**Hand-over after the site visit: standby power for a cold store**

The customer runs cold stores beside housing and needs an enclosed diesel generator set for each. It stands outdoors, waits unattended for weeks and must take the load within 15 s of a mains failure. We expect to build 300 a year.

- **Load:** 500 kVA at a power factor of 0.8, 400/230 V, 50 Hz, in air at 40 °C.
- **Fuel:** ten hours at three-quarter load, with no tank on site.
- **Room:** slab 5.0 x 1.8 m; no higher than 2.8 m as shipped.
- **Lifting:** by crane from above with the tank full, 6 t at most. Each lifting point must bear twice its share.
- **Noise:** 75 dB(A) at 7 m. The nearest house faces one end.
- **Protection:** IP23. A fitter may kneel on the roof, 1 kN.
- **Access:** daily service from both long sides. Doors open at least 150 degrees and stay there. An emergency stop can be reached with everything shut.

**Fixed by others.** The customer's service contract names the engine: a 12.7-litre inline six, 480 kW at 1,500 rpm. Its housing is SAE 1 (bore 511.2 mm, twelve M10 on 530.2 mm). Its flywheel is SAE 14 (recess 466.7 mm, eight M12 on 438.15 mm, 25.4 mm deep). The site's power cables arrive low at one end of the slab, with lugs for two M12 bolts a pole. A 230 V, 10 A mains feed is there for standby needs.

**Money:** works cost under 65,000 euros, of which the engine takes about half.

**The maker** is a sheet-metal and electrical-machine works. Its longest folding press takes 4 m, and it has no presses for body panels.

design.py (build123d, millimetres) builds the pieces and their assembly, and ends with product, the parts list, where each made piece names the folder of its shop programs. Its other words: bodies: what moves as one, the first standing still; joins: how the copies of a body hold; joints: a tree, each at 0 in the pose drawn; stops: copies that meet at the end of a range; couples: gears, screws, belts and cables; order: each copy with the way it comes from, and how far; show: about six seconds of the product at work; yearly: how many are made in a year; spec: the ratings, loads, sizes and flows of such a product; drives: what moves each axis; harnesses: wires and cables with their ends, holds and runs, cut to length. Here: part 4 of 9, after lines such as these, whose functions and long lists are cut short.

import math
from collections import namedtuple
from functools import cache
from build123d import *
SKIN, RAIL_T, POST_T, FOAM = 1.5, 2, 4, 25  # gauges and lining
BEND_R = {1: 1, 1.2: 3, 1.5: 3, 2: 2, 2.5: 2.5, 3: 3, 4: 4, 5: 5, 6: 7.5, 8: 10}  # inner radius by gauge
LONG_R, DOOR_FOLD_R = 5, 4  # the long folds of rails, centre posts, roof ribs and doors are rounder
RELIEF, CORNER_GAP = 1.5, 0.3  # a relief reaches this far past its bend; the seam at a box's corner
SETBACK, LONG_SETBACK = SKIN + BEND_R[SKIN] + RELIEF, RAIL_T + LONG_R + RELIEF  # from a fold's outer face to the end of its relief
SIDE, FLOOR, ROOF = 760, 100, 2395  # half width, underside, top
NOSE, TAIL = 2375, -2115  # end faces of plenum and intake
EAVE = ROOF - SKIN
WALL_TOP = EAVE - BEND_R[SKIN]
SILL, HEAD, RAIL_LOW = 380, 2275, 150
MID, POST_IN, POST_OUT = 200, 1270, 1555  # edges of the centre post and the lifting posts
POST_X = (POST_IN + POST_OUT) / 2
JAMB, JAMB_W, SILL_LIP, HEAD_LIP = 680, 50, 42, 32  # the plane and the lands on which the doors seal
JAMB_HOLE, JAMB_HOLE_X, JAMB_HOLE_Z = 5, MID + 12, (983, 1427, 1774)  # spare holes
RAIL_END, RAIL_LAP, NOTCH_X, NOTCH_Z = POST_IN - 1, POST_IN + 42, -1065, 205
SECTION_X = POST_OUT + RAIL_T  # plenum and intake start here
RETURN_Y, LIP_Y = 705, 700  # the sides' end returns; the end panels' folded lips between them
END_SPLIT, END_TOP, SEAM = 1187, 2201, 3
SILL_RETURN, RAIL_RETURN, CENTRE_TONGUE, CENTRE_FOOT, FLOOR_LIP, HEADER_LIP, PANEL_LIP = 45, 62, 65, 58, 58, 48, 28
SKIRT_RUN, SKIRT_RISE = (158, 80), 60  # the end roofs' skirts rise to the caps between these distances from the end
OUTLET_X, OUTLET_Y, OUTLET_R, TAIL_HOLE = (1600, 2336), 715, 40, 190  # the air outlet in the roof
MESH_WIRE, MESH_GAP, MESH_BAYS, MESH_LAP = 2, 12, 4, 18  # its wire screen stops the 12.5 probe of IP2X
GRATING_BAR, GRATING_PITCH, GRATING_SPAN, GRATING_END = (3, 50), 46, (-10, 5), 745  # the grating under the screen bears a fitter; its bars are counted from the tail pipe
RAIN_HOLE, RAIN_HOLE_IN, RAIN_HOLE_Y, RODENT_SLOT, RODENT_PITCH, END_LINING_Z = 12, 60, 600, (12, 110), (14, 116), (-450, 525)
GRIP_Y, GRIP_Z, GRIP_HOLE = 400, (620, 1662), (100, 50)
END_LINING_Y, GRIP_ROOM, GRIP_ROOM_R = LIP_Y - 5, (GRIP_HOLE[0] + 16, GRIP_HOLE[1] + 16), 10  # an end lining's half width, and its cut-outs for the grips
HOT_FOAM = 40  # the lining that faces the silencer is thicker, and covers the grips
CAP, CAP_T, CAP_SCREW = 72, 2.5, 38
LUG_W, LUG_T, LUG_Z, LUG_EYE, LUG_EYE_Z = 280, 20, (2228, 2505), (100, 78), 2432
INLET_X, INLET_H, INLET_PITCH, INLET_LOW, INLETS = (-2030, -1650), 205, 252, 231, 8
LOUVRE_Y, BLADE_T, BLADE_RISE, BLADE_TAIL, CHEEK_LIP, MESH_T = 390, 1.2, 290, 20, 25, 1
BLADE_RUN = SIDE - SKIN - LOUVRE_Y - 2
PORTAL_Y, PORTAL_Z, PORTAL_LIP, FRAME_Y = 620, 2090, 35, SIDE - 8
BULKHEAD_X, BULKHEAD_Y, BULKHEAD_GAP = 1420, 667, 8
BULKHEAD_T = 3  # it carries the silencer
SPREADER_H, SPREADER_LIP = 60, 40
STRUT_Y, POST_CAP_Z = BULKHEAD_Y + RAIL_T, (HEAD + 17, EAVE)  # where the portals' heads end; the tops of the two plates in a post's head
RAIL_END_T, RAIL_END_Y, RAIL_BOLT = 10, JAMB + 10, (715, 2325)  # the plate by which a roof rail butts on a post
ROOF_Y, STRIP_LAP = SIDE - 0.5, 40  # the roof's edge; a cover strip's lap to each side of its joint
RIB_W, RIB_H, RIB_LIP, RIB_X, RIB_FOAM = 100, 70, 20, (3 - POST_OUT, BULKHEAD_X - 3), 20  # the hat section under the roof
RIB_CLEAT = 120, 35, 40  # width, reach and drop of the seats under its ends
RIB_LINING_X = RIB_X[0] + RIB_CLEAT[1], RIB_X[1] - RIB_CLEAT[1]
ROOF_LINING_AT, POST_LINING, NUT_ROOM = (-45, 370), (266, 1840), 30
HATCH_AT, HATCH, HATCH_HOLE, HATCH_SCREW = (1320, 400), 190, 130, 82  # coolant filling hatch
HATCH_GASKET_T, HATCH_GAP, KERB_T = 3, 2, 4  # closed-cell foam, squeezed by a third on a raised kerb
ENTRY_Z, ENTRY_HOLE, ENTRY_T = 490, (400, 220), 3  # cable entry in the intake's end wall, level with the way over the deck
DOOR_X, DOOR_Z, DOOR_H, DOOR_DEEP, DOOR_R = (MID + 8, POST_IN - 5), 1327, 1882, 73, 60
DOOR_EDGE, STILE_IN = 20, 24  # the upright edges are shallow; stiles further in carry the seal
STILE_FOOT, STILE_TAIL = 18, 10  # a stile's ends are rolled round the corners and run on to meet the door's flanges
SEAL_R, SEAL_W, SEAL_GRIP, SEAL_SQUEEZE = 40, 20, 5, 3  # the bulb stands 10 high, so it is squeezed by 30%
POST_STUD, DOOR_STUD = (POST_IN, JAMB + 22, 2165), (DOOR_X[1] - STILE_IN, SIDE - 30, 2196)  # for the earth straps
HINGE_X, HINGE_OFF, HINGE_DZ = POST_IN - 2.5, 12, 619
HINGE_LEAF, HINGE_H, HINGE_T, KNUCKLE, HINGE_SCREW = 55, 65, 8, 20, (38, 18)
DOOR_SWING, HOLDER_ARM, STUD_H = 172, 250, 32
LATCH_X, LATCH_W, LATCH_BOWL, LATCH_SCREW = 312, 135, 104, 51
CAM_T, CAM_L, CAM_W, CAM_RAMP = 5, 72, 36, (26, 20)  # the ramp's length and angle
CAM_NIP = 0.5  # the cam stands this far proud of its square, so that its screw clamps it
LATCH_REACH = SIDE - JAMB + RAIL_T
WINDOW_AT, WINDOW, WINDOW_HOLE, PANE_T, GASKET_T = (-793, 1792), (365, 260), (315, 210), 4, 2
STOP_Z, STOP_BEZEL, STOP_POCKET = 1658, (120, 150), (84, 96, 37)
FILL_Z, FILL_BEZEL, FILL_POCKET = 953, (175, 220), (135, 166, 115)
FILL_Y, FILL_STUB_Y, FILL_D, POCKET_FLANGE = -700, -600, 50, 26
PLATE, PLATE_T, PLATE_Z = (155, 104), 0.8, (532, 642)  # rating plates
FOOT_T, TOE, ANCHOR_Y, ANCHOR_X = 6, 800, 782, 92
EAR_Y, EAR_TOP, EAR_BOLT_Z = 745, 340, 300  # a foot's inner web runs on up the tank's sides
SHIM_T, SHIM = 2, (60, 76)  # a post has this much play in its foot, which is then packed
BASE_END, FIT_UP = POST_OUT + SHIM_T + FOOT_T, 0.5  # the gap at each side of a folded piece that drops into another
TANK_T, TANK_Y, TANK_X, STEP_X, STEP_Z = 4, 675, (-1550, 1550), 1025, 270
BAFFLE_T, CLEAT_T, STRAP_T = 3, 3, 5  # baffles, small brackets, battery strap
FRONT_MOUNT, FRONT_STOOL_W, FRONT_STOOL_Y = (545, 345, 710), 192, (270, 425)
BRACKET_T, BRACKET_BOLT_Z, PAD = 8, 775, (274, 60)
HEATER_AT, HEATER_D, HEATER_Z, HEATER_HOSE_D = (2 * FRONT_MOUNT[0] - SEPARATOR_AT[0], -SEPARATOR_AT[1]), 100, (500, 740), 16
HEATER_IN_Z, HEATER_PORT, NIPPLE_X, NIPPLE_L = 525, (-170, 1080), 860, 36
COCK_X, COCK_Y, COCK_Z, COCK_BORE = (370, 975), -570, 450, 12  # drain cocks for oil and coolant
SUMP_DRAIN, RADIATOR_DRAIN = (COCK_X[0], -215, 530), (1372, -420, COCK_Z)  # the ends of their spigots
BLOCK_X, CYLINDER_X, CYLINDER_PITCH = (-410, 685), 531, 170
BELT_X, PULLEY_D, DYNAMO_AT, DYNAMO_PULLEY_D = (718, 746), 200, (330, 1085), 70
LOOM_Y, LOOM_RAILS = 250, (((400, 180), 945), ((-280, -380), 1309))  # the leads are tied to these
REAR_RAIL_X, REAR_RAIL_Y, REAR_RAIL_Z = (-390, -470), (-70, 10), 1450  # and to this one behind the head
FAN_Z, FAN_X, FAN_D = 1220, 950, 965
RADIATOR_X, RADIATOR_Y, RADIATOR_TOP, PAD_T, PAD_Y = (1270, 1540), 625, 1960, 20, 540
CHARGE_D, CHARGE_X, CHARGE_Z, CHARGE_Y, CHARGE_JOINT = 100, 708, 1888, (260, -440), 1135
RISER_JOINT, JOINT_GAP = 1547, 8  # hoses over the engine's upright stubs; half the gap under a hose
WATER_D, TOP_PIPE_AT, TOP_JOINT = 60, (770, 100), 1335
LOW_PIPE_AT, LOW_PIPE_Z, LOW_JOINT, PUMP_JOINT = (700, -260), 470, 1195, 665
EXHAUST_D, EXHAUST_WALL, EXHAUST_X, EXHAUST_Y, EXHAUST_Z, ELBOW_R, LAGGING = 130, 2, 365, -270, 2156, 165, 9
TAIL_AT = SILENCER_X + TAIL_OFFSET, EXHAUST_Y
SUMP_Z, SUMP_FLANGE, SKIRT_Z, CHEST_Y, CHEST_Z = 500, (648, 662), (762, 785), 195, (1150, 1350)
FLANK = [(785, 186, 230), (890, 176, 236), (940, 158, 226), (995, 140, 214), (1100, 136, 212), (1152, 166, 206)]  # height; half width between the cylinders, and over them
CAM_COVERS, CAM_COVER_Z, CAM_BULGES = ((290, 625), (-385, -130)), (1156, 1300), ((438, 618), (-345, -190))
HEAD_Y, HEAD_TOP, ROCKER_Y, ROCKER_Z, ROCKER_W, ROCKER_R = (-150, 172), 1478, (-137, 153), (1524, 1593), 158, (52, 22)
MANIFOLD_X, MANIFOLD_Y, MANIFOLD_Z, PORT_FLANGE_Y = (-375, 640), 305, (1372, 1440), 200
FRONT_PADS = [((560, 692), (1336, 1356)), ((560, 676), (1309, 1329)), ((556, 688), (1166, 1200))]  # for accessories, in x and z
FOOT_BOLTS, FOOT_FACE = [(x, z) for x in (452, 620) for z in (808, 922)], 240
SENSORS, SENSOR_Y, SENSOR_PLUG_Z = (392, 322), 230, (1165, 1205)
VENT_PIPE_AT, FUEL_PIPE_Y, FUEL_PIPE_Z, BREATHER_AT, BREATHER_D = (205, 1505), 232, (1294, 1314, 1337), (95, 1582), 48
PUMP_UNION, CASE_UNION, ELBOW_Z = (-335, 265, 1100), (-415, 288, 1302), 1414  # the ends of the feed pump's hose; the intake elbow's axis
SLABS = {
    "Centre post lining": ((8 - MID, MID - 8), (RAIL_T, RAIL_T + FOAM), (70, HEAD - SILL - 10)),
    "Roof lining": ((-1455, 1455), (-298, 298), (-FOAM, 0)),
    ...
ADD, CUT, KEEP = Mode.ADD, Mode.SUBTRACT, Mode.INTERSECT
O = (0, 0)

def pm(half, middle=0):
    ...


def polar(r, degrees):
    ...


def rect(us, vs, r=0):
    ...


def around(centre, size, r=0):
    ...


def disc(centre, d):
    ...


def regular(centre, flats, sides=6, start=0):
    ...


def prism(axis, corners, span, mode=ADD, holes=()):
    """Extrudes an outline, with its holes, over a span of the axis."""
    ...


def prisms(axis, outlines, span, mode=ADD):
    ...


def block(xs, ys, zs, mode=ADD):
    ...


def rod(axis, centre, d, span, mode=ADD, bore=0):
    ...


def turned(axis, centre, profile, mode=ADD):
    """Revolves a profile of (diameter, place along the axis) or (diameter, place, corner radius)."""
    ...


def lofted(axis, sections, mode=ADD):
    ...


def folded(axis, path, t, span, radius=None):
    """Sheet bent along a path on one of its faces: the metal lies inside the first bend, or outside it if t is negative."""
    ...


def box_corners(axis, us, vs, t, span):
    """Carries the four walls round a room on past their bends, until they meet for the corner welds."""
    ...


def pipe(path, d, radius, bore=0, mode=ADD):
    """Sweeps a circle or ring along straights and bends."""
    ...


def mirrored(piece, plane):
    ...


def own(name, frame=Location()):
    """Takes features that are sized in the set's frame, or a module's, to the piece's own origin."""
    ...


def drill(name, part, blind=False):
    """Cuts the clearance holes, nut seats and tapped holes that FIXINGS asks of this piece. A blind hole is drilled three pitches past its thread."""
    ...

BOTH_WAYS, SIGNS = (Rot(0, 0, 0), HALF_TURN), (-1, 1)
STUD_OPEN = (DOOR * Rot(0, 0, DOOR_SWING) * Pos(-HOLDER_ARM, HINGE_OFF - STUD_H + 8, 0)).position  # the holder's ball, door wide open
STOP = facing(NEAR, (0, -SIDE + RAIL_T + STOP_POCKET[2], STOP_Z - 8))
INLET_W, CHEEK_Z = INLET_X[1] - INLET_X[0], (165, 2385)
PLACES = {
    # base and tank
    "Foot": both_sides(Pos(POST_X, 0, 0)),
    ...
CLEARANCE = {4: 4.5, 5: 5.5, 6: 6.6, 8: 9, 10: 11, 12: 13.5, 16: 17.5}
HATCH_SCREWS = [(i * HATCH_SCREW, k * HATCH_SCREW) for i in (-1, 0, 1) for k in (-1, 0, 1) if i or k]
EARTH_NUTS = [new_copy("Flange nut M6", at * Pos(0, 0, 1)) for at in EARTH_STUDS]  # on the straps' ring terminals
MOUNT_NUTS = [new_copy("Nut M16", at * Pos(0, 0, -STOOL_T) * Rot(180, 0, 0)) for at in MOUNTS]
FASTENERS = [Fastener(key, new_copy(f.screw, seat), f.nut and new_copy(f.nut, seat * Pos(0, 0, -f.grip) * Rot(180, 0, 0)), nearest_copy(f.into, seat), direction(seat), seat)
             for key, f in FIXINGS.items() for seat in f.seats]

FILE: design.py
def make_jacket_heater():  # warm coolant rises from it to the block
    (x, y), (low, high), back = HEATER_AT, HEATER_Z, -FRONT_STOOL_Y[1] - BRACKET_T
    with BuildPart() as heater, own("Jacket heater"):
        turned("Z", HEATER_AT, [(0, low), (HEATER_D, low, 6), (HEATER_D, high, 20), (HEATER_HOSE_D, high), (HEATER_HOSE_D, high + 38), (0, high + 38)])
        rod("X", (y, HEATER_IN_Z), HEATER_HOSE_D, (x, x + 88))
        prism("Z", around(HEATER_AT, (80, 80), 12), (low - 45, low))  # thermostat and terminals
        prism("Y", rect(pm(46, x), (high - 60, BRACKET_BOLT_Z + 15), 6), (back - 8, back))
        block(pm(20, x), (y, back), (high - 55, high - 25))
        rod("Z", HEATER_AT, HEATER_D - 10, (low + 8, high - 20), CUT)
        rod("Z", HEATER_AT, COCK_BORE, (high - 20, high + 38), CUT)
        rod("X", (y, HEATER_IN_Z), COCK_BORE, (x, x + 88), CUT)
        drill("Jacket heater", heater)
    return heater.part


def cock_plug(play, mode):
    """The ball and its stem, which stands along z."""
    Sphere(10 + play, mode=mode)
    rod("Z", O, 8 + 2 * play, (0, 30), mode)


def make_drain_cock():
    with BuildPart() as cock:
        turned("Z", O, [(0, -48), (HEATER_HOSE_D, -48), (HEATER_HOSE_D, -14), (22, -14), (22, 0), (HEATER_HOSE_D, 0), (HEATER_HOSE_D, 80), (0, 80)])
        prism("Z", regular(O, 27), (0, 52))
        with own("Drain cock", PLACES["Drain cock lever"][0]):
            rod("Z", O, 16, (0, 26.9))
            cock_plug(0.05, CUT)
        rod("Z", O, COCK_BORE, (-48, 80), CUT)
    return cock.part


def make_drain_cock_lever():
    with BuildPart() as lever:
        cock_plug(0, ADD)
        prism("Z", rect((-70, 9), pm(8), 5), (27, 30))
        rod("X", O, COCK_BORE, pm(11), CUT)
    return lever.part


# ---------------------------------------------------------------- canopy frame
# The seal's lands lie in one plane. On the posts they run from the sill's lip to the roof rail's, and a tab above is set back to take the rail's screw.
LAND_Z = SILL + SILL_LIP + CORNER_GAP, HEAD - HEAD_LIP - CORNER_GAP


@cache
def make_right_post():
    toe, root = POST_IN - JAMB_W, -JAMB - BEND_R[POST_T] - POST_T / 2
    with BuildPart() as post, own("Right post"):
        folded("Z", [(POST_OUT, -JAMB), (POST_OUT, -SIDE), (POST_IN, -SIDE), (POST_IN, root)], POST_T, (FOOT_T, EAVE))
        for land, zs in ((-JAMB, LAND_Z), (RAIL_T - JAMB, (LAND_Z[1] + POST_T, HEAD + 20))):
            folded("Z", [(POST_IN, root), (POST_IN, land), (toe, land)], -POST_T, zs)
        prisms("Y", [rect(pm(10, x), (0, 15)) for x in (POST_IN, POST_OUT)], (-SIDE, -TANK_Y), CUT)  # clear of the foot's bends
        rod("X", (-POST_STUD[1], POST_STUD[2]), 6, (POST_IN, POST_IN + POST_T), CUT)
        drill("Right post", post)
    return post.part


def make_left_post():
    return mirrored(make_right_post(), Plane.YZ)


def make_post_cap():
    """Two box the post's head, in line with the roof rail's top flange and a little above its lower one. The upper one beds the roof, and passes the slings' inward pull to the portal."""
    half, deep, clip = POST_OUT - POST_X - POST_T - FIT_UP, SIDE - POST_T - STRUT_Y - FIT_UP, BEND_R[POST_T]
    with BuildPart() as cap:
        prism("Z", rect(pm(half), (0, deep), clip), (-POST_T, 0))
    return cap.part


def make_post_shim():
    return face_plate("Post shim", SHIM, SHIM_T, 4)


def make_post_lining():
    """Cut out for the post's screws; alike at both ends, so that it fits a left or a right post."""
    hinge_nuts = [around((HINGE_X + HINGE_SCREW[0], z), (NUT_ROOM - 6, NUT_ROOM + 2 * HINGE_SCREW[1]), 10) for z in pm(HINGE_DZ, DOOR_Z)]
    with BuildPart() as lining, own("Post lining"):
        prism("Y", around((POST_X, DOOR_Z), POST_LINING), (POST_T - SIDE, POST_T - SIDE + FOAM), holes=[*hinge_nuts, disc((round(STUD_OPEN.X), DOOR_Z), NUT_ROOM)])
    return lining.part


def make_lifting_lug():
    with BuildPart() as lug:
        prism("Y", rect(pm(LUG_W / 2), [z - LUG_EYE_Z for z in LUG_Z], 18), (-LUG_T, 0), holes=[around(O, LUG_EYE, 20)])
        drill("Lifting lug", lug)
    return lug.part


def make_sill_rail():
    face = -SIDE - RAIL_T
    with BuildPart() as rail, own("Sill rail"):
        folded("X", [(face + SILL_RETURN, RAIL_LOW), (face, RAIL_LOW), (face, SILL), (-JAMB, SILL), (-JAMB, SILL + SILL_LIP)], RAIL_T, pm(RAIL_END), LONG_R)
        prism("Y", rect(pm(RAIL_LAP), (NOTCH_Z, SILL - LONG_SETBACK), 8), (face, -SIDE))  # laps onto the posts
        block((-POST_IN, NOTCH_X), (face, -JAMB), (RAIL_LOW, NOTCH_Z), CUT)
        block((POST_IN - FOOT_T - SEAM, POST_IN), (-EAR_Y - SEAM, -JAMB), (RAIL_LOW, NOTCH_Z), CUT)  # clear of the foot's ear
        drill("Sill rail", rail)
    return rail.part


def make_roof_rail():
    face = -SIDE - RAIL_T
    with BuildPart() as rail, own("Roof rail"):
        folded("X", [(face + RAIL_RETURN, EAVE), (face, EAVE), (face, HEAD), (-JAMB, HEAD), (-JAMB, HEAD - HEAD_LIP)], RAIL_T, pm(POST_IN), LONG_R)
        block(pm(MID + 5), (face, -TANK_Y), (HEAD - HEAD_LIP, HEAD + LONG_SETBACK), CUT)  # the centre post passes behind the web
        block(pm(MID + 1), (face, -SIDE), (HEAD, HEAD + LONG_SETBACK))
        prisms("Z", [rect(pm(5, x), (-JAMB - LONG_SETBACK, -TANK_Y)) for x in pm(POST_IN)], (HEAD - HEAD_LIP, HEAD + 5), CUT)  # clear of the posts' bends
        drill("Roof rail", rail)
    return rail.part


def make_rail_end_plate():  # slanting slings press the posts' heads onto it
    deep, top = SIDE - RAIL_END_Y, EAVE - HEAD - RAIL_T
    with BuildPart() as plate:
        prism("X", rect((0, deep), (RAIL_T, top), LONG_R), pm(RAIL_END_T / 2))
        drill("Rail end plate", plate)
    return plate.part


def make_rail_lining():
    return slab("Rail lining")


@cache
def centre_post_blank():
    root, flat = -JAMB - LONG_R - RELIEF, MID - LONG_SETBACK
    with BuildPart() as post, own("Service post"):
        folded("Z", [(-MID, root), (-MID, -SIDE), (MID, -SIDE), (MID, root)], RAIL_T, (SILL, HEAD - 1), LONG_R)
        for s in SIGNS:
            for land, zs in ((-JAMB, LAND_Z), (RAIL_T - JAMB, (LAND_Z[1] + RAIL_T, HEAD - 1))):
                folded("Z", [(s * MID, root), (s * MID, land), (s * (MID + JAMB_W), land)], -RAIL_T, zs, LONG_R)
        prisms("Y", [disc((x, z), JAMB_HOLE) for x in pm(JAMB_HOLE_X) for z in JAMB_HOLE_Z], (-JAMB, RAIL_T - JAMB), CUT)
        block(pm(flat), (-SIDE, -SIDE + RAIL_T), (HEAD - 1, HEAD + CENTRE_TONGUE))
        block(pm(flat - 3), (-SIDE, -SIDE + RAIL_T), (SILL, SILL + LONG_SETBACK), CUT)
        folded("X", [(-SIDE, SILL + 20), (-SIDE, SILL), (-SIDE + CENTRE_FOOT, SILL)], RAIL_T, pm(flat - 6), LONG_R)
    return post.part


def pocket_openings(margin, radius):
    return [around((0, z), (size[0] + 2 * margin, size[1] + 2 * margin), radius) for z, size in ((STOP_Z, STOP_POCKET), (FILL_Z, FILL_POCKET))]


def make_service_post():
    with BuildPart() as post:
        add(centre_post_blank())
        with own("Service post"):
            prisms("Y", pocket_openings(0, 3), (-SIDE, -SIDE + RAIL_T), CUT)
        drill("Service post", post)
    return post.part


def make_centre_post():
    with BuildPart() as post:
        add(centre_post_blank())
        drill("Centre post", post)
    return post.part


def slab(name):
    with BuildPart() as part:
        block(*SLABS[name])
    return part.part


def make_service_post_lining():
    with BuildPart() as lining:
        add(make_centre_post_lining())
        with own("Service post lining"):
            prisms("Y", pocket_openings(35, 10), (-SIDE, -JAMB), CUT)
    return lining.part


def make_centre_post_lining():
    return slab("Centre post lining")


def pocket(name, size):
    """A box that opens toward +z, with a screw flange above and below."""
    u, v, deep, inset = size[0] / 2, size[1] / 2, size[2], BEND_R[RAIL_T] + RELIEF
    with BuildPart() as box:
        folded("X", [(-v - POCKET_FLANGE, 0), (-v, 0), (-v, -deep), (v, -deep), (v, 0), (v + POCKET_FLANGE, 0)], RAIL_T, pm(u - inset))
        folded("Y", [(-u, 0), (-u, -deep), (u, -deep), (u, 0)], -RAIL_T, pm(v - inset))
        box_corners("Z", pm(u), pm(v), RAIL_T, (inset - deep, -inset - RAIL_T))
        drill(name, box)
    return box.part


def make_stop_pocket():
    with BuildPart() as box:
        add(pocket("Stop pocket", STOP_POCKET))
        with own("Stop pocket", STOP):
            rod("Z", O, 22.3, pm(RAIL_T), CUT)  # 22 mm hole
    return box.part


def make_filler_pocket():
    with BuildPart() as box:
        add(pocket("Filler pocket", FILL_POCKET))
        with own("Filler pocket"):
            rod("Z", (0, FILL_Y), FILL_D + 0.2, (FILL_Z - FILL_POCKET[1], FILL_Z), CUT)
    return box.part


def face_plate(name, size, t, radius, opening=None, opening_radius=3):
    with BuildPart() as plate:
        prism("Z", around(O, size, radius), (0, t), holes=[around(O, opening, opening_radius)] if opening else [])
        drill(name, plate)
    return plate.part


def make_stop_bezel():
    return face_plate("Stop bezel", STOP_BEZEL, SKIN, 8, STOP_POCKET)


def make_filler_bezel():
    return face_plate("Filler bezel", FILL_BEZEL, SKIN, 8, FILL_POCKET)


def make_rating_plate():
    return face_plate("Rating plate", PLATE, PLATE_T, 4)

def make_bulkhead():
    """A channel over the radiator, which carries the silencer."""
    lip, low = BULKHEAD_X + HEADER_LIP, RADIATOR_TOP + BULKHEAD_GAP
    with BuildPart() as wall, own("Bulkhead"):
        folded("Y", [(lip, low), (BULKHEAD_X, low), (BULKHEAD_X, EAVE), (lip, EAVE)], BULKHEAD_T, pm(RADIATOR_Y + BULKHEAD_GAP), LONG_R)
        rod("X", (EXHAUST_Y, EXHAUST_Z), EXHAUST_D + 2 * (LAGGING + BULKHEAD_GAP), (BULKHEAD_X, BULKHEAD_X + BULKHEAD_T), CUT)
        drill("Bulkhead", wall)
    return wall.part


@cache
def make_bulkhead_leg_near():
    face = BULKHEAD_X + RAIL_T
    with BuildPart() as leg, own("Bulkhead leg near"):
        folded("Z", [(SECTION_X, -FRAME_Y), (SECTION_X, -BULKHEAD_Y), (face, -BULKHEAD_Y), (face, -RADIATOR_Y - BULKHEAD_GAP)], RAIL_T, (STEP_Z + 2, EAVE - 1), LONG_R)
        block((POST_OUT - 8, SECTION_X), (-SIDE, 0), (STEP_Z, SILL + 5), CUT)  # clear of the pan's side
        drill("Bulkhead leg near", leg)
    return leg.part


def make_bulkhead_leg_far():
    return mirrored(make_bulkhead_leg_near(), Plane.XZ)


def make_spreader():  # keeps the front posts' heads apart under slanting slings, as the header does at the rear
    with BuildPart() as spreader:
        folded("Y", [(-SPREADER_LIP, 0), O, (0, -SPREADER_H), (-SPREADER_LIP, -SPREADER_H)], RAIL_T, pm(BULKHEAD_Y), LONG_R)
        drill("Spreader", spreader)
    return spreader.part


def make_bulkhead_seal():
    return slab("Bulkhead seal")


def make_bulkhead_top_seal():
    return slab("Bulkhead top seal")


def make_rear_header():
    with BuildPart() as header, own("Rear header"):
        block((-SECTION_X, -POST_OUT), pm(FRAME_Y), (PORTAL_Z + SETBACK, EAVE - SETBACK))
        folded("Y", [(HEADER_LIP - SECTION_X, PORTAL_Z), (-SECTION_X, PORTAL_Z), (-SECTION_X, PORTAL_Z + 20)], RAIL_T, pm(PORTAL_Y - 2))
        for q in SIGNS:  # the roof's rib drops in between these
            folded("Y", [(HEADER_LIP - SECTION_X, EAVE), (-SECTION_X, EAVE), (-SECTION_X, EAVE - 20)], RAIL_T, (q * (RIB_W / 2 + RIB_LIP + SEAM), q * STRUT_Y))
        drill("Rear header", header)
    return header.part


@cache
def make_portal_leg():  # butt welded to the header, and ground flush
    with BuildPart() as leg, own("Portal leg"):
        folded("Z", [(-POST_OUT, -FRAME_Y), (-POST_OUT, -PORTAL_Y), (-POST_OUT - PORTAL_LIP, -PORTAL_Y)], RAIL_T, (SILL + 5, PORTAL_Z + SETBACK))
        drill("Portal leg", leg)
    return leg.part


def make_portal_leg_far():
    return mirrored(make_portal_leg(), Plane.XZ)


def make_roof_panel():
    """One sheet without a seam, bedded in sealant on the rails, the posts' caps and both portals."""
    (x, y), hole = HATCH_AT, CLEARANCE[6]
    with BuildPart() as panel, own("Roof panel"):
        prism("Z", rect(pm(POST_OUT), pm(ROOF_Y)), (EAVE, ROOF), holes=[around(HATCH_AT, (HATCH_HOLE, HATCH_HOLE), 15), *(disc((x + u, y + v), hole) for u, v in HATCH_SCREWS)])
        drill("Roof panel", panel)
    return panel.part


def make_roof_rib():
    half = [(RIB_W / 2 + RIB_LIP, -RAIL_T), (RIB_W / 2, -RAIL_T), (RIB_W / 2, -RIB_H)]
    with BuildPart() as rib:
        folded("X", half + [(-y, z) for y, z in reversed(half)], -RAIL_T, RIB_X, LONG_R)
    return rib.part


def make_rib_cleat():
    wide, reach, drop = RIB_CLEAT
    with BuildPart() as cleat:
        folded("Y", [(0, -drop), O, (reach, 0)], CLEAT_T, pm(wide / 2))
    return cleat.part


def make_cover_strip():  # laps the joint between the roof and an end roof, in sealant
    return face_plate("Cover strip", (2 * STRIP_LAP, 2 * ROOF_Y), SKIN, 3)


def make_roof_lining():
    return slab("Roof lining")


def make_hatch_roof_lining():
    with BuildPart() as lining:
        add(make_roof_lining())
        with own("Hatch roof lining"):
            prism("Z", around(HATCH_AT, (HATCH + 10, HATCH + 10), 10), (EAVE - FOAM, EAVE), CUT)
    return lining.part


def rib_lining_section():
    side, top = RIB_W / 2, RIB_H - RAIL_T - LONG_R
    half = [(side + RIB_FOAM, -RIB_FOAM), (side + RIB_FOAM, top), (side, top), (side, 0)]
    return half + [(-y, z) for y, z in reversed(half)]


def make_rib_lining():
    """A channel of foam that covers the rib up to the roof's linings."""
    with BuildPart() as lining:
        prism("X", rib_lining_section(), RIB_LINING_X)
    return lining.part


def make_hatch_kerb():
    return face_plate("Hatch kerb", (HATCH, HATCH), KERB_T, 10, (HATCH_HOLE, HATCH_HOLE), 15)


def make_hatch_gasket():
    return face_plate("Hatch gasket", (HATCH, HATCH), HATCH_GASKET_T, 10, (HATCH_HOLE, HATCH_HOLE), 15)


def make_roof_hatch():
    return face_plate("Roof hatch", (HATCH, HATCH), SKIN, 10)


def make_entry_plate():  # aluminium, so that no steel rings a single core; drilled on site
    return face_plate("Entry plate", (ENTRY_HOLE[0] + 60, ENTRY_HOLE[1] + 60), ENTRY_T, 10)


# ---------------------------------------------------------------- plenum and intake
def section_side(name, end, openings):
    s = math.copysign(1, end)
    with BuildPart() as side, own(name):
        folded("Z", [(s * SECTION_X, -JAMB - 8), (s * SECTION_X, -SIDE), (end - s * SKIN, -SIDE), (end - s * SKIN, -RETURN_Y)], SKIN, (FLOOR, WALL_TOP))
        if openings:
            prisms("Y", openings, (-SIDE, -SIDE + SKIN), CUT)
        drill(name, side)
    return side.part


@cache
def make_plenum_side_near():
    return section_side("Plenum side near", NOSE, [])


def make_plenum_side_far():
    return mirrored(make_plenum_side_near(), Plane.XZ)


@cache
def make_intake_side_near():
    return section_side("Intake side near", TAIL, [rect(INLET_X, (z, z + INLET_H), 4) for z in range(INLET_LOW, INLET_LOW + INLETS * INLET_PITCH, INLET_PITCH)])


def make_intake_side_far():
    return mirrored(make_intake_side_near(), Plane.XZ)


def make_plenum_lining():
    return slab("Plenum lining")


def section_floor(name, end, openings):
    s, half, lip = math.copysign(1, end), SIDE - SKIN, FLOOR + FLOOR_LIP
    back, front = s * (BASE_END + 1), end - s * SKIN
    with BuildPart() as floor, own(name):
        folded("X", [(-half, lip), (-half, FLOOR), (half, FLOOR), (half, lip)], SKIN, (back + s * 12, front - s * SETBACK))
        folded("Y", [(back, lip), (back, FLOOR), (front, FLOOR), (front, lip)], SKIN, pm(JAMB))
        for opening in openings:
            prism("Z", opening, (FLOOR, FLOOR + SKIN), CUT)
        drill(name, floor)
    return floor.part


def make_plenum_floor():
    return section_floor("Plenum floor", NOSE, [disc((x, y), RAIN_HOLE) for x in (SECTION_X + RAIN_HOLE_IN, NOSE - RAIN_HOLE_IN) for y in pm(RAIN_HOLE_Y)])  # rain drains


def make_intake_floor():
    return section_floor("Intake floor", TAIL, [])


def section_roof(name, end, openings):
    s, half = math.copysign(1, end), SIDE + SKIN
    back = s * (POST_OUT + 1)
    with BuildPart() as roof, own(name):
        folded("X", [(-half, HEAD), (-half, ROOF), (half, ROOF), (half, HEAD)], SKIN, (back, end - s * SETBACK))
        prism("Y", [(end - s * SKIRT_RUN[0], HEAD), (end - s * SKIRT_RUN[1], HEAD + SKIRT_RISE), (end, HEAD + SKIRT_RISE), (end, HEAD)], pm(half), CUT)
        folded("Y", [(end - s * 20, ROOF), (end, ROOF), (end, END_TOP + SEAM / 2)], SKIN, pm(half - SETBACK))
        block((end - s * SKIN, end), pm(SIDE - 2), (END_TOP + SEAM / 2, ROOF - SETBACK))  # as wide as the end panels
        drill(name, roof)
        if openings:
            prisms("Z", openings, (EAVE, ROOF), CUT)
    return roof.part


def make_outlet_roof():
    return section_roof("Outlet roof", NOSE, [rect(OUTLET_X, pm(OUTLET_Y), OUTLET_R)])


def make_outlet_mesh():  # its wires are drawn square
    (back, front), pitch, clear = OUTLET_X, MESH_GAP + MESH_WIRE, TAIL_HOLE / 2
    bay, rows = (front - back) / MESH_BAYS, OUTLET_Y // pitch
    gaps = [around((back + (i + 0.5) * bay, k * pitch), (bay - 2 * MESH_WIRE, MESH_GAP)) for i in range(MESH_BAYS) for k in range(-rows, rows + 1)]
    with BuildPart() as mesh, own("Outlet mesh"):
        prism("Z", rect((back - MESH_LAP, front + MESH_LAP), pm(OUTLET_Y + MESH_LAP)), (EAVE - MESH_WIRE, EAVE), holes=gaps)
        rod("Z", TAIL_AT, 2 * (clear + 4 * MESH_WIRE), (EAVE - MESH_WIRE, EAVE))
        rod("Z", TAIL_AT, TAIL_HOLE, (EAVE - MESH_WIRE, EAVE), CUT)
    return mesh.part


def make_outlet_grating():
    """Upright bars from side to side under the screen; the flats at their ends are welded to the roof beside its skirts."""
    (t, deep), (x, y), top, half = GRATING_BAR, TAIL_AT, EAVE - MESH_WIRE, GRATING_BAR[0] / 2
    way, reach = TAIL_HOLE / 2 + t, 2.5 * GRATING_PITCH  # the tail pipe's opening, to the middles of the bars round it
    bars = [x + (k + 0.5) * GRATING_PITCH for k in range(*GRATING_SPAN)]
    ties = sorted([*pm(GRATING_END - half), *pm(way, y), *pm(way, -y)])
    wide = bars[0] - half, bars[-1] + half
    gaps = [rect((a + half, b - half), (c + half, d - half)) for a, b in zip(bars, bars[1:]) for c, d in zip(ties, ties[1:])
            if abs((a + b) / 2 - x) > reach or not c < y < d]
    with BuildPart() as grating, own("Outlet grating"):
        prism("Z", rect(wide, pm(GRATING_END)), (top - deep, top), holes=[*gaps, rect(pm(reach - half, x), pm(way - half, y))])
        prisms("Z", [rect(wide, pm(half, v)) for v in pm(GRATING_END - half)], (top, EAVE))
    return grating.part


def make_intake_roof():
    return section_roof("Intake roof", TAIL, [])


def make_intake_roof_lining():
    return slab("Intake roof lining")


def make_louvre_cheek():
    deep = SIDE - SKIN - LOUVRE_Y
    with BuildPart() as cheek:
        folded("Z", [(CHEEK_LIP, 0), (0, 0), (0, deep), (CHEEK_LIP, deep)], BLADE_T, pm((CHEEK_Z[1] - CHEEK_Z[0]) / 2))
    return cheek.part


def make_louvre_blade():
    nose = INLET_H - INLET_PITCH
    with BuildPart() as blade:
        folded("X", [(20, nose), (0, nose), (0, 0), (BLADE_RUN, BLADE_RISE), (BLADE_RUN, BLADE_RISE - BLADE_TAIL)], BLADE_T, pm(INLET_W / 2))
    return blade.part


def make_blade_lining():
    return slab("Blade lining")


def make_rodent_screen():
    top = CHEEK_Z[1] - INLET_LOW - BLADE_RISE
    (wide, high), (across, up) = RODENT_SLOT, RODENT_PITCH
    feet = [z for k in range(INLETS) for z in (k * INLET_PITCH, k * INLET_PITCH + up) if z < top]
    slots = [rect(pm(wide / 2, across * i), (z, min(z + high, top - 10))) for i in range(-13, 14) for z in feet]
    with BuildPart() as screen:
        prism("Y", rect(pm(INLET_W / 2 + CHEEK_LIP), (-40, top)), (0, MESH_T), holes=slots)
    return screen.part


def end_panel(name, zs, lips, grip_z):
    with BuildPart() as panel, own(name):
        prism("X", rect(pm(SIDE - 2), zs), (NOSE - SKIN, NOSE), holes=[around((y, grip_z), GRIP_HOLE, 3) for y in pm(GRIP_Y)])
        for z in lips:  # stiffening lips, between the sides' returns
            block((NOSE - SKIN, NOSE), pm(LIP_Y + 2), pm(SETBACK, z), CUT)
            folded("Y", [(NOSE, z + math.copysign(20, grip_z - z)), (NOSE, z), (NOSE - PANEL_LIP, z)], SKIN, pm(LIP_Y))
        drill(name, panel)
    return panel.part


def make_lower_end_panel():
    top = END_SPLIT - SEAM / 2
    return end_panel("Lower end panel", (FLOOR, top), [top], GRIP_Z[0])


def make_entry_end_panel():
    with BuildPart() as panel:
        add(make_lower_end_panel())
        prism("X", around((0, ENTRY_Z - GRIP_Z[0]), ENTRY_HOLE, 15), (-SKIN, 0), CUT)
        drill("Entry end panel", panel)
    return panel.part


def make_upper_end_panel():
    zs = END_SPLIT + SEAM / 2, END_TOP - SEAM / 2
    return end_panel("Upper end panel", zs, zs, GRIP_Z[1])


def make_end_lining(t=FOAM):
    with BuildPart() as lining:
        block((-t, 0), pm(END_LINING_Y), END_LINING_Z)
        prisms("X", [around((y, 0), GRIP_ROOM, GRIP_ROOM_R) for y in pm(GRIP_Y)], (-FOAM, 0), CUT)
    return lining.part


def make_hot_end_lining():
    return make_end_lining(HOT_FOAM)


def make_entry_end_lining():
    with BuildPart() as lining:
        add(make_end_lining())
        prism("X", around((0, ENTRY_Z - GRIP_Z[0]), [size + 2 * NUT_ROOM for size in ENTRY_HOLE], 10), (-FOAM, 0), CUT)
    return lining.part


def make_grip():
    wide, high = GRIP_HOLE
    with BuildPart() as grip:
        prism("Z", around(O, (wide + 15, high + 15), 6), (0, 3))
        prism("Z", around(O, (wide - 0.2, high - 0.2), 3), (-24, 0))
        prisms("X", [[(q * (high / 2 - 1), -SKIN), (q * (high / 2 + 0.6), -SKIN), (q * (high / 2 - 1), -10)] for q in SIGNS], pm(15))  # barbs
        prism("X", [(2 - high / 2, 3), (8 - high / 2, -22, 10), (high / 2 - 2, -22), (high / 2 - 2, 0), (high / 2 - 10, 0), (high / 2 - 10, 3)], pm(wide / 2 - 3), CUT)
    return grip.part


def make_corner_cap():
    with BuildPart() as cap:
        folded("X", [(CAP, CAP_T), (-CAP_T, CAP_T), (-CAP_T, -CAP)], CAP_T, (-CAP, -CAP_T))
        folded("Y", [(-CAP, CAP_T), (CAP_T, CAP_T), (CAP_T, -CAP)], CAP_T, (CAP_T, CAP))
        block((-CAP_T, -0.3), (-CAP_T, 0), (-CAP, -2 * CAP_T))  # the flanges close the upright corner
        block((0, CAP_T), (0.3, CAP_T), (-CAP, -2 * CAP_T))
        drill("Corner cap", cap)
    return cap.part


# ---------------------------------------------------------------- doors
def door_rim(inset):
    """The line of the door's flanges and stiles, on which the seal sits."""
    return rect((DOOR_X[0] + STILE_IN + inset, DOOR_X[1] - STILE_IN - inset), pm(DOOR_H / 2 - inset, DOOR_Z), SEAL_R - inset)


@cache
def door_blank():
    zs, skin, back, edge, setback = pm(DOOR_H / 2, DOOR_Z), (-SIDE, SKIN - SIDE), DOOR_DEEP - SIDE, DOOR_EDGE - SIDE, SKIN + DOOR_FOLD_R + RELIEF
    middle, level, upright = sum(DOOR_X) / 2, (DOOR_X[1] - DOOR_X[0]) / 2 - STILE_IN - SEAL_R - STILE_TAIL - CORNER_GAP, DOOR_H / 2 - DOOR_R - RELIEF
    reliefs = [rect(pm(level + RELIEF, middle), pm(setback, z)) for z in zs] + [rect(pm(setback, x), pm(upright + RELIEF, DOOR_Z)) for x in DOOR_X]
    with BuildPart() as door, own("Door"):
        prism("Y", rect(DOOR_X, zs, DOOR_R), skin)
        prisms("Y", reliefs, skin, CUT)
        folded("Z", [(DOOR_X[0], edge), (DOOR_X[0], -SIDE), (DOOR_X[1], -SIDE), (DOOR_X[1], edge)], SKIN, pm(upright, DOOR_Z), DOOR_FOLD_R)
        folded("X", [(back, zs[0]), (-SIDE, zs[0]), (-SIDE, zs[1]), (back, zs[1])], SKIN, pm(level, middle), DOOR_FOLD_R)
        rod("Y", (LATCH_X, DOOR_Z), LATCH_BOWL + 2, skin, CUT)
    return door.part


def make_door():
    with BuildPart() as door:
        add(door_blank())
        drill("Door", door)
    return door.part


def make_window_door():
    with BuildPart() as door:
        add(door_blank())
        with own("Window door"):
            prism("Y", around(WINDOW_AT, WINDOW_HOLE, 15), (-SIDE, -SIDE + SKIN), CUT)
        drill("Window door", door)
    return door.part


def make_door_stile():
    foot, top, deep = DOOR_H / 2 - DOOR_R, DOOR_H / 2, DOOR_DEEP - SKIN
    with BuildPart() as stile:
        folded("Y", [(-SEAL_R - STILE_TAIL, -top), (0, -top), (0, top), (-SEAL_R - STILE_TAIL, top)], SKIN, (CORNER_GAP, deep), SEAL_R - SKIN)
        block((-SKIN, 0), (0, SETBACK), pm(foot + RELIEF), CUT)
        folded("Z", [(STILE_FOOT, 0), (-SKIN, 0), (-SKIN, deep)], SKIN, pm(foot))
        prisms("X", [disc((SIDE - SKIN - DOOR_STUD[1], z), 6) for z in pm(DOOR_STUD[2] - DOOR_Z)], (-SKIN, 0), CUT)  # the earth stud goes in the upper one
    return stile.part


@cache
def make_door_lining():
    with BuildPart() as lining, own("Door lining"):
        prism("Y", rect((DOOR_X[0] + STILE_IN + 6, DOOR_X[1] - 45), pm(DOOR_H / 2 - 8, DOOR_Z), 45), (-SIDE + SKIN, -SIDE + SKIN + FOAM))
        prisms("Y", [rect((MID, LATCH_X + LATCH_W / 2), pm(LATCH_W / 2, DOOR_Z), 10), disc((HINGE_X - HOLDER_ARM, DOOR_Z), NUT_ROOM)], (-SIDE, -JAMB), CUT)
    return lining.part


def make_window_door_lining():
    with BuildPart() as lining:
        add(make_door_lining())
        with own("Window door lining"):
            prism("Y", around(WINDOW_AT, WINDOW, 15), (-SIDE, -JAMB), CUT)
    return lining.part


def make_door_seal():
    edge = -SIDE + DOOR_DEEP
    with BuildPart() as seal, own("Door seal"):
        prism("Y", door_rim(-2), (edge - SEAL_GRIP, edge), holes=[door_rim(SKIN + 4)])
        prism("Y", door_rim(0), (edge - SEAL_GRIP, edge), CUT, [door_rim(SKIN)])  # grips the door's flanges
        prism("Y", door_rim(-2), (edge, SEAL_SQUEEZE - JAMB), holes=[door_rim(SEAL_W - 2)])  # the bulb, at its free height
    return seal.part


def make_window_gasket():
    return face_plate("Window gasket", (WINDOW[0] + 4, WINDOW[1] + 4), GASKET_T, 30, WINDOW_HOLE, 15)


def make_window_pane():
    return face_plate("Window pane", WINDOW, PANE_T, 28)


def hinge_leaf(name, way, knuckles):
    ys = HINGE_OFF - HINGE_T, HINGE_OFF
    with BuildPart() as leaf:
        prism("Y", rect((way * (KNUCKLE / 2 + 1), way * HINGE_LEAF), pm(HINGE_H / 2), 4), ys)
        for zs in knuckles:
            block((way * 3, way * 16), ys, zs)
            rod("Z", O, KNUCKLE, zs)
        rod("Z", O, 8 if way > 0 else 8.1, pm(HINGE_H / 2), ADD if way > 0 else CUT)  # the pin, or its bore
        drill(name, leaf)
    return leaf.part


def make_hinge_frame_leaf():
    return hinge_leaf("Hinge frame leaf", 1, [(-HINGE_H / 2, -15), (15, HINGE_H / 2)])


def make_hinge_door_leaf():
    return hinge_leaf("Hinge door leaf", -1, [pm(14.9)])


def spindle(reach):
    """A quarter-turn spindle with its stop dog, and the square that drives the cam."""
    rod("Z", O, 14, (-reach, -4))
    block((0, 9), pm(2), (-reach + 4, -reach + 8))
    block(pm(4.5), pm(4.5), (CAM_NIP - CAM_T - reach, -reach))


def spindle_bore(reach):
    rod("Z", O, 14.1, (-reach, 10), CUT)
    prism("Z", [(-2, -2), (9.6, -2), (9.6, 9.6, 9.5), (-2, 9.6)], (-reach + 3.9, -reach + 8.1), CUT)


def make_latch_dish():
    with BuildPart() as dish:
        prism("Z", around(O, (LATCH_W, LATCH_W), 28), (0, 2))
        turned("Z", O, [(0, 0), (LATCH_BOWL, 0), (LATCH_BOWL - 8, -24, 8), (26, -24), (26, 1 - LATCH_REACH), (0, 1 - LATCH_REACH)])
        turned("Z", O, [(0, 2), (LATCH_BOWL - 3, 2), (LATCH_BOWL - 11, -22, 7), (0, -22)], CUT)
        spindle_bore(LATCH_REACH)
        drill("Latch dish", dish)
    return dish.part


def make_latch_handle():
    with BuildPart() as handle:
        spindle(LATCH_REACH)
        rod("Z", O, 32, (-21.9, -2))
        prisms("Z", [rect(pm(8), (-30, 0)), around((0, -26), (62, 14), 6)], (-14, -2))  # the T lies folded in the dish
        block(pm(1), pm(5), (-8, -2), CUT)  # keyhole
        drill("Latch handle", handle)
    return handle.part


def make_latch_cam():
    half, (run, fall) = CAM_W / 2, polar(*CAM_RAMP)
    with BuildPart() as cam:
        prism("Z", [(-CAM_L, -half, 8), (half, -half, 8), (half, half, 8), (-CAM_L, half)], (-CAM_T, 0), holes=[around(O, (9.2, 9.2))])
        folded("X", [(0, 0), (half + 4, 0), (half + 4 + run, -fall)], CAM_T, (-CAM_L, 30 - CAM_L), 5)  # the ramp draws the door onto its seal
    return cam.part


def make_holder_stud():
    with BuildPart() as stud:
        turned("Z", O, [(0, -10), (6, -10), (6, 0), (26, 0), (24, 7), (10, 11), (10, STUD_H - 8), (0, STUD_H - 8)])
        with Locations((0, 0, STUD_H - 8)):
            Sphere(8)
    return stud.part


def make_holder_socket():
    """A rubber cup on a steel stud; its lip closes behind the door's ball."""
    floor = round(-SIDE - STUD_OPEN.Y - 8, 1)
    with BuildPart() as socket:
        turned("Z", O, [(0, -12), (6, -12), (6, 0), (44, 0), (40, floor + 14, 5), (18, floor + 14), (14.5, floor + 12), (17, floor + 9), (17, floor), (0, floor)])
    return socket.part


# ---------------------------------------------------------------- engine, as bought
CYLINDERS, STUB_TOP = [CYLINDER_X - k * CYLINDER_PITCH for k in range(6)], RISER_JOINT - JOINT_GAP


def cast_pad(xs, zs, ys, r, slope):
    """A pad on the engine's side; its flanks lean in by slope."""
    lofted("Y", [(ys[0], rect(xs, zs, r + slope)), (ys[1], rect((xs[0] + slope, xs[1] - slope), (zs[0] + slope, zs[1] - slope), r))])


def bolt_heads(axis, points, flats, face, way=1):
    """Flanged hexagon heads on a face."""
    prisms(axis, [disc(at, 1.4 * flats) for at in points], (face - way, face + 2 * way))
    prisms(axis, [regular(at, flats) for at in points], (face, face + way * 0.6 * flats))


def flank(trough, crest):
    """A level section of the block, whose wall swells round each cylinder."""
    (rear, front), half = BLOCK_X, CYLINDER_PITCH / 2
    run = half / (crest - trough)
    waves = [corner for x in CYLINDERS for corner in ((x + half, trough, 18 * run), (x, crest, 60 * run))]
    return [(rear + 1, 0), (front - 1, 0), (front - 1, trough), *waves, (rear + 1, trough)]


def engine_block():
    (rear, front), (under, over) = BLOCK_X, SUMP_FLANGE
    webs = [x - CYLINDER_PITCH / 2 for x in CYLINDERS[:5]]
    sump = [(200, SKIRT_Z[0]), (200, over), (222, over), (222, under), (190, under), (170, SUMP_Z, 40)]
    with BuildPart() as part, own("Engine"):
        prism("X", [(-215, SKIRT_Z[0]), (130, SKIRT_Z[0]), (130, CHEST_Z[0]), (CHEST_Y, CHEST_Z[0]), (CHEST_Y, CHEST_Z[1]), (-170, CHEST_Z[1]), (-170, 1010, 40), (-215, 930, 40)], BLOCK_X)
        lofted("Z", [(z, flank(trough, crest)) for z, trough, crest in FLANK])
        # ladder frame and sump
        prism("X", [*sump, *[(-y, *rest) for y, *rest in reversed(sump)]], (rear + 20, front - 30))
        prism("X", rect(pm(226), (SKIRT_Z[0], SKIRT_Z[1] + 2), 5), (rear, front - 30))
        prisms("Y", [around((x, 722), (86, 74), 10) for x in CYLINDERS[1:]], pm(208))
        prisms("Z", [around((x, -180), (22, 88), 8) for x in webs], (700, 925))
        prisms("Z", [around((x, 196), (28, 56), 12) for x in webs], (732, 802))
        bolt_heads("Z", [(x, 212) for x in webs], 15, 732, -1)
        bolt_heads("Z", [(x, y) for x in CYLINDERS + webs for y in pm(211)], 13, under, -1)
        prisms("Y", [disc((x, 806), 20) for middle in CYLINDERS[1:] for x in pm(25, middle)], (200, 221))
    return part.part


def engine_covers():
    """Camshaft covers, accessory pads and sensors."""
    with BuildPart() as part, own("Engine"):
        for xs, bulge in zip(CAM_COVERS, CAM_BULGES):
            cast_pad(xs, CAM_COVER_Z, (CHEST_Y - 2, 208), 8, 3)
            cast_pad(bulge, (1212, 1290), (207, 224), 8, 9)
        bolt_heads("Y", [(x, z) for x in (-366, -150, 308, 420) for z in (1174, 1272)] + [(x, 1174) for x in (-258, 505)], 12, 208)
        cast_pad((622, 670), (1190, 1316), (CHEST_Y - 2, 218), 4, 4)
        prisms("Y", [rect(xs, zs, 9) for xs, zs in FRONT_PADS], (CHEST_Y - 5, 228))
        prisms("Y", [disc((x, sum(zs) / 2), 8) for xs, zs in FRONT_PADS for x in (xs[0] + 12, xs[0] + 40, xs[1] - 10)], (216, 228), CUT)
        prisms("Z", [regular((x, SENSOR_Y), 22) for x in SENSORS], (SENSOR_PLUG_Z[1], 1225))
        prisms("Y", [around((x, 1240), (28, 40), 10) for x in SENSORS], (205, 245))
        bolt_heads("Y", [(x, 1243) for x in SENSORS], 14, 245)
    return part.part


def engine_head():
    """One cylinder's head, rocker housing and cover."""
    half, (low, top), (shoulder, edge) = ROCKER_W / 2, ROCKER_Z, ROCKER_R
    with BuildPart() as head:
        prism("Y", [(-half, low), (half, low), (half - 8, top, shoulder), (8 - half, top, shoulder)], ROCKER_Y)
        fillet([e for e in head.edges() if round(e.center().Y) in ROCKER_Y and e.center().Z > low + 1], edge)
        cast_pad(pm(38), (low + 8, top - 18), (ROCKER_Y[1] - 6, ROCKER_Y[1] + 4), 4, 4)
        prism("Z", rect(pm(half + 4), (ROCKER_Y[0] - 5, ROCKER_Y[1] + 5), 24), (low - 10, low))
        prism("Z", rect(pm(half - 3), (ROCKER_Y[0] + 2, ROCKER_Y[1] - 3), 30), (HEAD_TOP, low - 10))
        prism("Z", rect(pm(half + 3), HEAD_Y, 14), (CHEST_Z[1], HEAD_TOP))
        ears = [(x, ROCKER_Y[1] + 9) for x in pm(52)]
        prisms("Z", [disc(at, 22) for at in ears], (low - 22, low - 2))
        bolt_heads("Z", ears, 11, low - 2)
        prism("Y", around((0, HEAD_TOP + 14), (34, 20), 5), (ROCKER_Y[1] - 5, 186))  # injector's plug
        pipe([(0, 184, HEAD_TOP + 14), (0, VENT_PIPE_AT[0], HEAD_TOP + 12), (45, *VENT_PIPE_AT)], 5, 8)
    return head.part


def engine_heads():
    head = engine_head()
    with BuildPart() as part, own("Engine"), Locations([(x, 0, 0) for x in CYLINDERS]):
        add(head)
    return part.part


def engine_manifold():
    """Intake manifold with its elbow."""
    (rear, front), (low, high), stub = MANIFOLD_X, MANIFOLD_Z, (CHARGE_X, CHARGE_Y[0])
    ears, sockets = [(x, 1460) for middle in CYLINDERS for x in pm(52, middle)], [(x, low) for middle in CYLINDERS for x in (middle - 16, middle + 52)]
    with BuildPart() as part, own("Engine"):
        prism("X", [(170, 1385), (215, low), (MANIFOLD_Y, low, 22), (MANIFOLD_Y, high, 14), (170, high)], MANIFOLD_X)
        for xs in ((rear + 95, 440), (485, front - 24)):
            prisms("X", [around((MANIFOLD_Y, z), (8, 5)) for z in (1400, 1411, 1422)], xs)
        prisms("Y", [around((x, z - 12), (26, 52), 12) for x, z in ears], (170, PORT_FLANGE_Y))
        bolt_heads("Y", ears, 13, PORT_FLANGE_Y)
        prisms("Y", [disc(at, 20) for at in sockets], (165, MANIFOLD_Y - 6))
        prisms("Y", [disc(at, 8) for at in sockets], (MANIFOLD_Y - 14, MANIFOLD_Y), CUT)
        cast_pad((rear + 2, rear + 78), (low + 16, high - 4), (MANIFOLD_Y - 12, MANIFOLD_Y + 7), 5, 3)
        prism("X", regular((270, 1410), 22), (rear - 24, rear))  # boost sensor
        prism("X", rect((205, 315), (low - 6, 1460), 14), pm(12, front))
        pipe([(front - 2, stub[1], ELBOW_Z), (*stub, ELBOW_Z), (*stub, ELBOW_Z + 58)], CHARGE_D - 6, 52)
        prism("Z", around(stub, (106, 106), 25), (1446, 1458))
        rod("Z", stub, CHARGE_D, (1458, STUB_TOP))
        bolt_heads("Y", [(CHARGE_X + 14, 1480)], 14, stub[1] + 46)
    return part.part


def engine_pipes():
    """Fuel gallery, vent and fuel pipes, and the rails that the leads are tied to."""
    y, wall, (low, middle, high), (vent_y, vent_z) = FUEL_PIPE_Y, CHEST_Y - 5, FUEL_PIPE_Z, VENT_PIPE_AT
    with BuildPart() as part, own("Engine"):
        prism("X", rect((wall, 218), (high - 11, high + 7), 6), (BLOCK_X[0] + 10, 556))
        prism("X", rect((wall, y), (middle - 12, middle + 8), 6), (322, 432))
        pipe([(548, 210, high), (548, y - 2, high), (-250, y - 2, high), (-250, 210, high)], 8, 10)
        prisms("Y", [around((x - 42, high - 7), (12, 36), 3) for x in CYLINDERS[:5]], (wall, y + 5))  # pipe clips
        pipe([(548, wall, middle), (548, y, middle), (520, y, middle), (496, y, low), (-100, y, low), (-100, wall, low)], 10, 15)
        prism("X", regular((y, low), 17), (396, 418))
        pipe([(650, 150, MANIFOLD_Z[1]), (650, 150, vent_z), (620, vent_y, vent_z), (-345, vent_y, vent_z), (-345, vent_y, MANIFOLD_Z[1] - 10)], 8, 14)
        pipe([(395, vent_y, vent_z), (365, MANIFOLD_Y + 13, 1455), (318, MANIFOLD_Y + 13, 1345), (SENSORS[1], SENSOR_Y + 6, 1252)], 6, 20)
        for (a, b), z in LOOM_RAILS:
            pipe([(a, 140, z), (a, LOOM_Y, z), (b, LOOM_Y, z), (b, 140, z)], 8, 12)
        (root, reach), (near, far) = REAR_RAIL_X, REAR_RAIL_Y
        pipe([(x, y, REAR_RAIL_Z) for x, y in ((root, near), (reach, near), (reach, far), (root, far))], 8, 12)
    return part.part


def engine_fittings():
    """Breather, thermostat housing, coolant pump and fan bracket."""
    front = BLOCK_X[1]
    with BuildPart() as part, own("Engine"):
        pipe([(x, BREATHER_AT[0], BREATHER_AT[1] - drop) for x, drop in ((-290, 0), (-412, 0), (-446, 102), (-438, 182), (-395, 262))], BREATHER_D, 55)
        rod("X", BREATHER_AT, BREATHER_D + 6, (-368, -358))
        prism("Z", rect((600, front), (20, 170), 20), (1340, 1470))
        pipe([(front - 10, TOP_PIPE_AT[1], 1430), (*TOP_PIPE_AT, 1430), (*TOP_PIPE_AT, STUB_TOP)], WATER_D, 45)
        prism("X", [(-400, 988, 70), (-160, 988), (-160, 1172), (-400, 1172, 70)], (600, 712))
        rod("Z", LOW_PIPE_AT, WATER_D, (PUMP_JOINT + JOINT_GAP, 1030))
        turned("X", (0, FAN_Z), [(0, front), (130, front), (110, BELT_X[0] - 4), (50, BELT_X[0] - 4), (50, 790), (70, 790), (70, 800), (0, 800)])
        block((600, 705), (130, DYNAMO_AT[0] - 76), pm(45, DYNAMO_AT[1]))  # charging alternator's bracket
        prism("X", [(150, DYNAMO_AT[1] - 94), *[(DYNAMO_AT[0] - y, DYNAMO_AT[1] + z) for y, z in ((27, -94), (27, -76), (76, -30), (76, 30), (27, 76), (27, 94))],
                    (228, DYNAMO_AT[1] + 94), (228, 1356), (150, 1356)], (656, 666))
        rod("Y", (HEATER_AT[0], HEATER_PORT[1]), HEATER_HOSE_D, (HEATER_PORT[0] - 42, HEATER_PORT[0] + 5))
        rod("Y", SUMP_DRAIN[::2], HEATER_HOSE_D, (SUMP_DRAIN[1], -150))
    return part.part


def engine_bearer():
    """The ribbed bracket that carries the block on a front mount."""
    (left, low), (right, high), middle = FOOT_BOLTS[0], FOOT_BOLTS[-1], FRONT_MOUNT[0]
    with BuildPart() as part, own("Engine"):
        prism("Y", [(left - 14, 790, 10), (right + 14, 790, 10), (right + 14, high, 10), (middle + 14, high, 12), (middle - 4, 850, 6), (middle - 42, high, 12), (left - 14, high, 10)],
              (170, FOOT_FACE - 8))
        prisms("Y", [disc(at, 42) for at in FOOT_BOLTS] + [disc((x, (low + high) / 2), 26) for x in (left, right)], (170, FOOT_FACE))
        prisms("Y", [disc((x, (low + high) / 2), 10) for x in (left, right)], (FOOT_FACE - 12, FOOT_FACE), CUT)
        bolt_heads("Y", FOOT_BOLTS, 24, FOOT_FACE)
        for root, tip in ((middle + 17, middle + 38), (middle - 17, middle - 62)):
            lofted("Z", [(800, rect(pm(15, root), (215, 302), 7)), (high - 6, rect(pm(12, tip), (215, FOOT_FACE + 2), 7))])
        prism("X", rect((210, FRONT_MOUNT[1] - 40), (772, 810)), pm(35, middle))
    return part.part
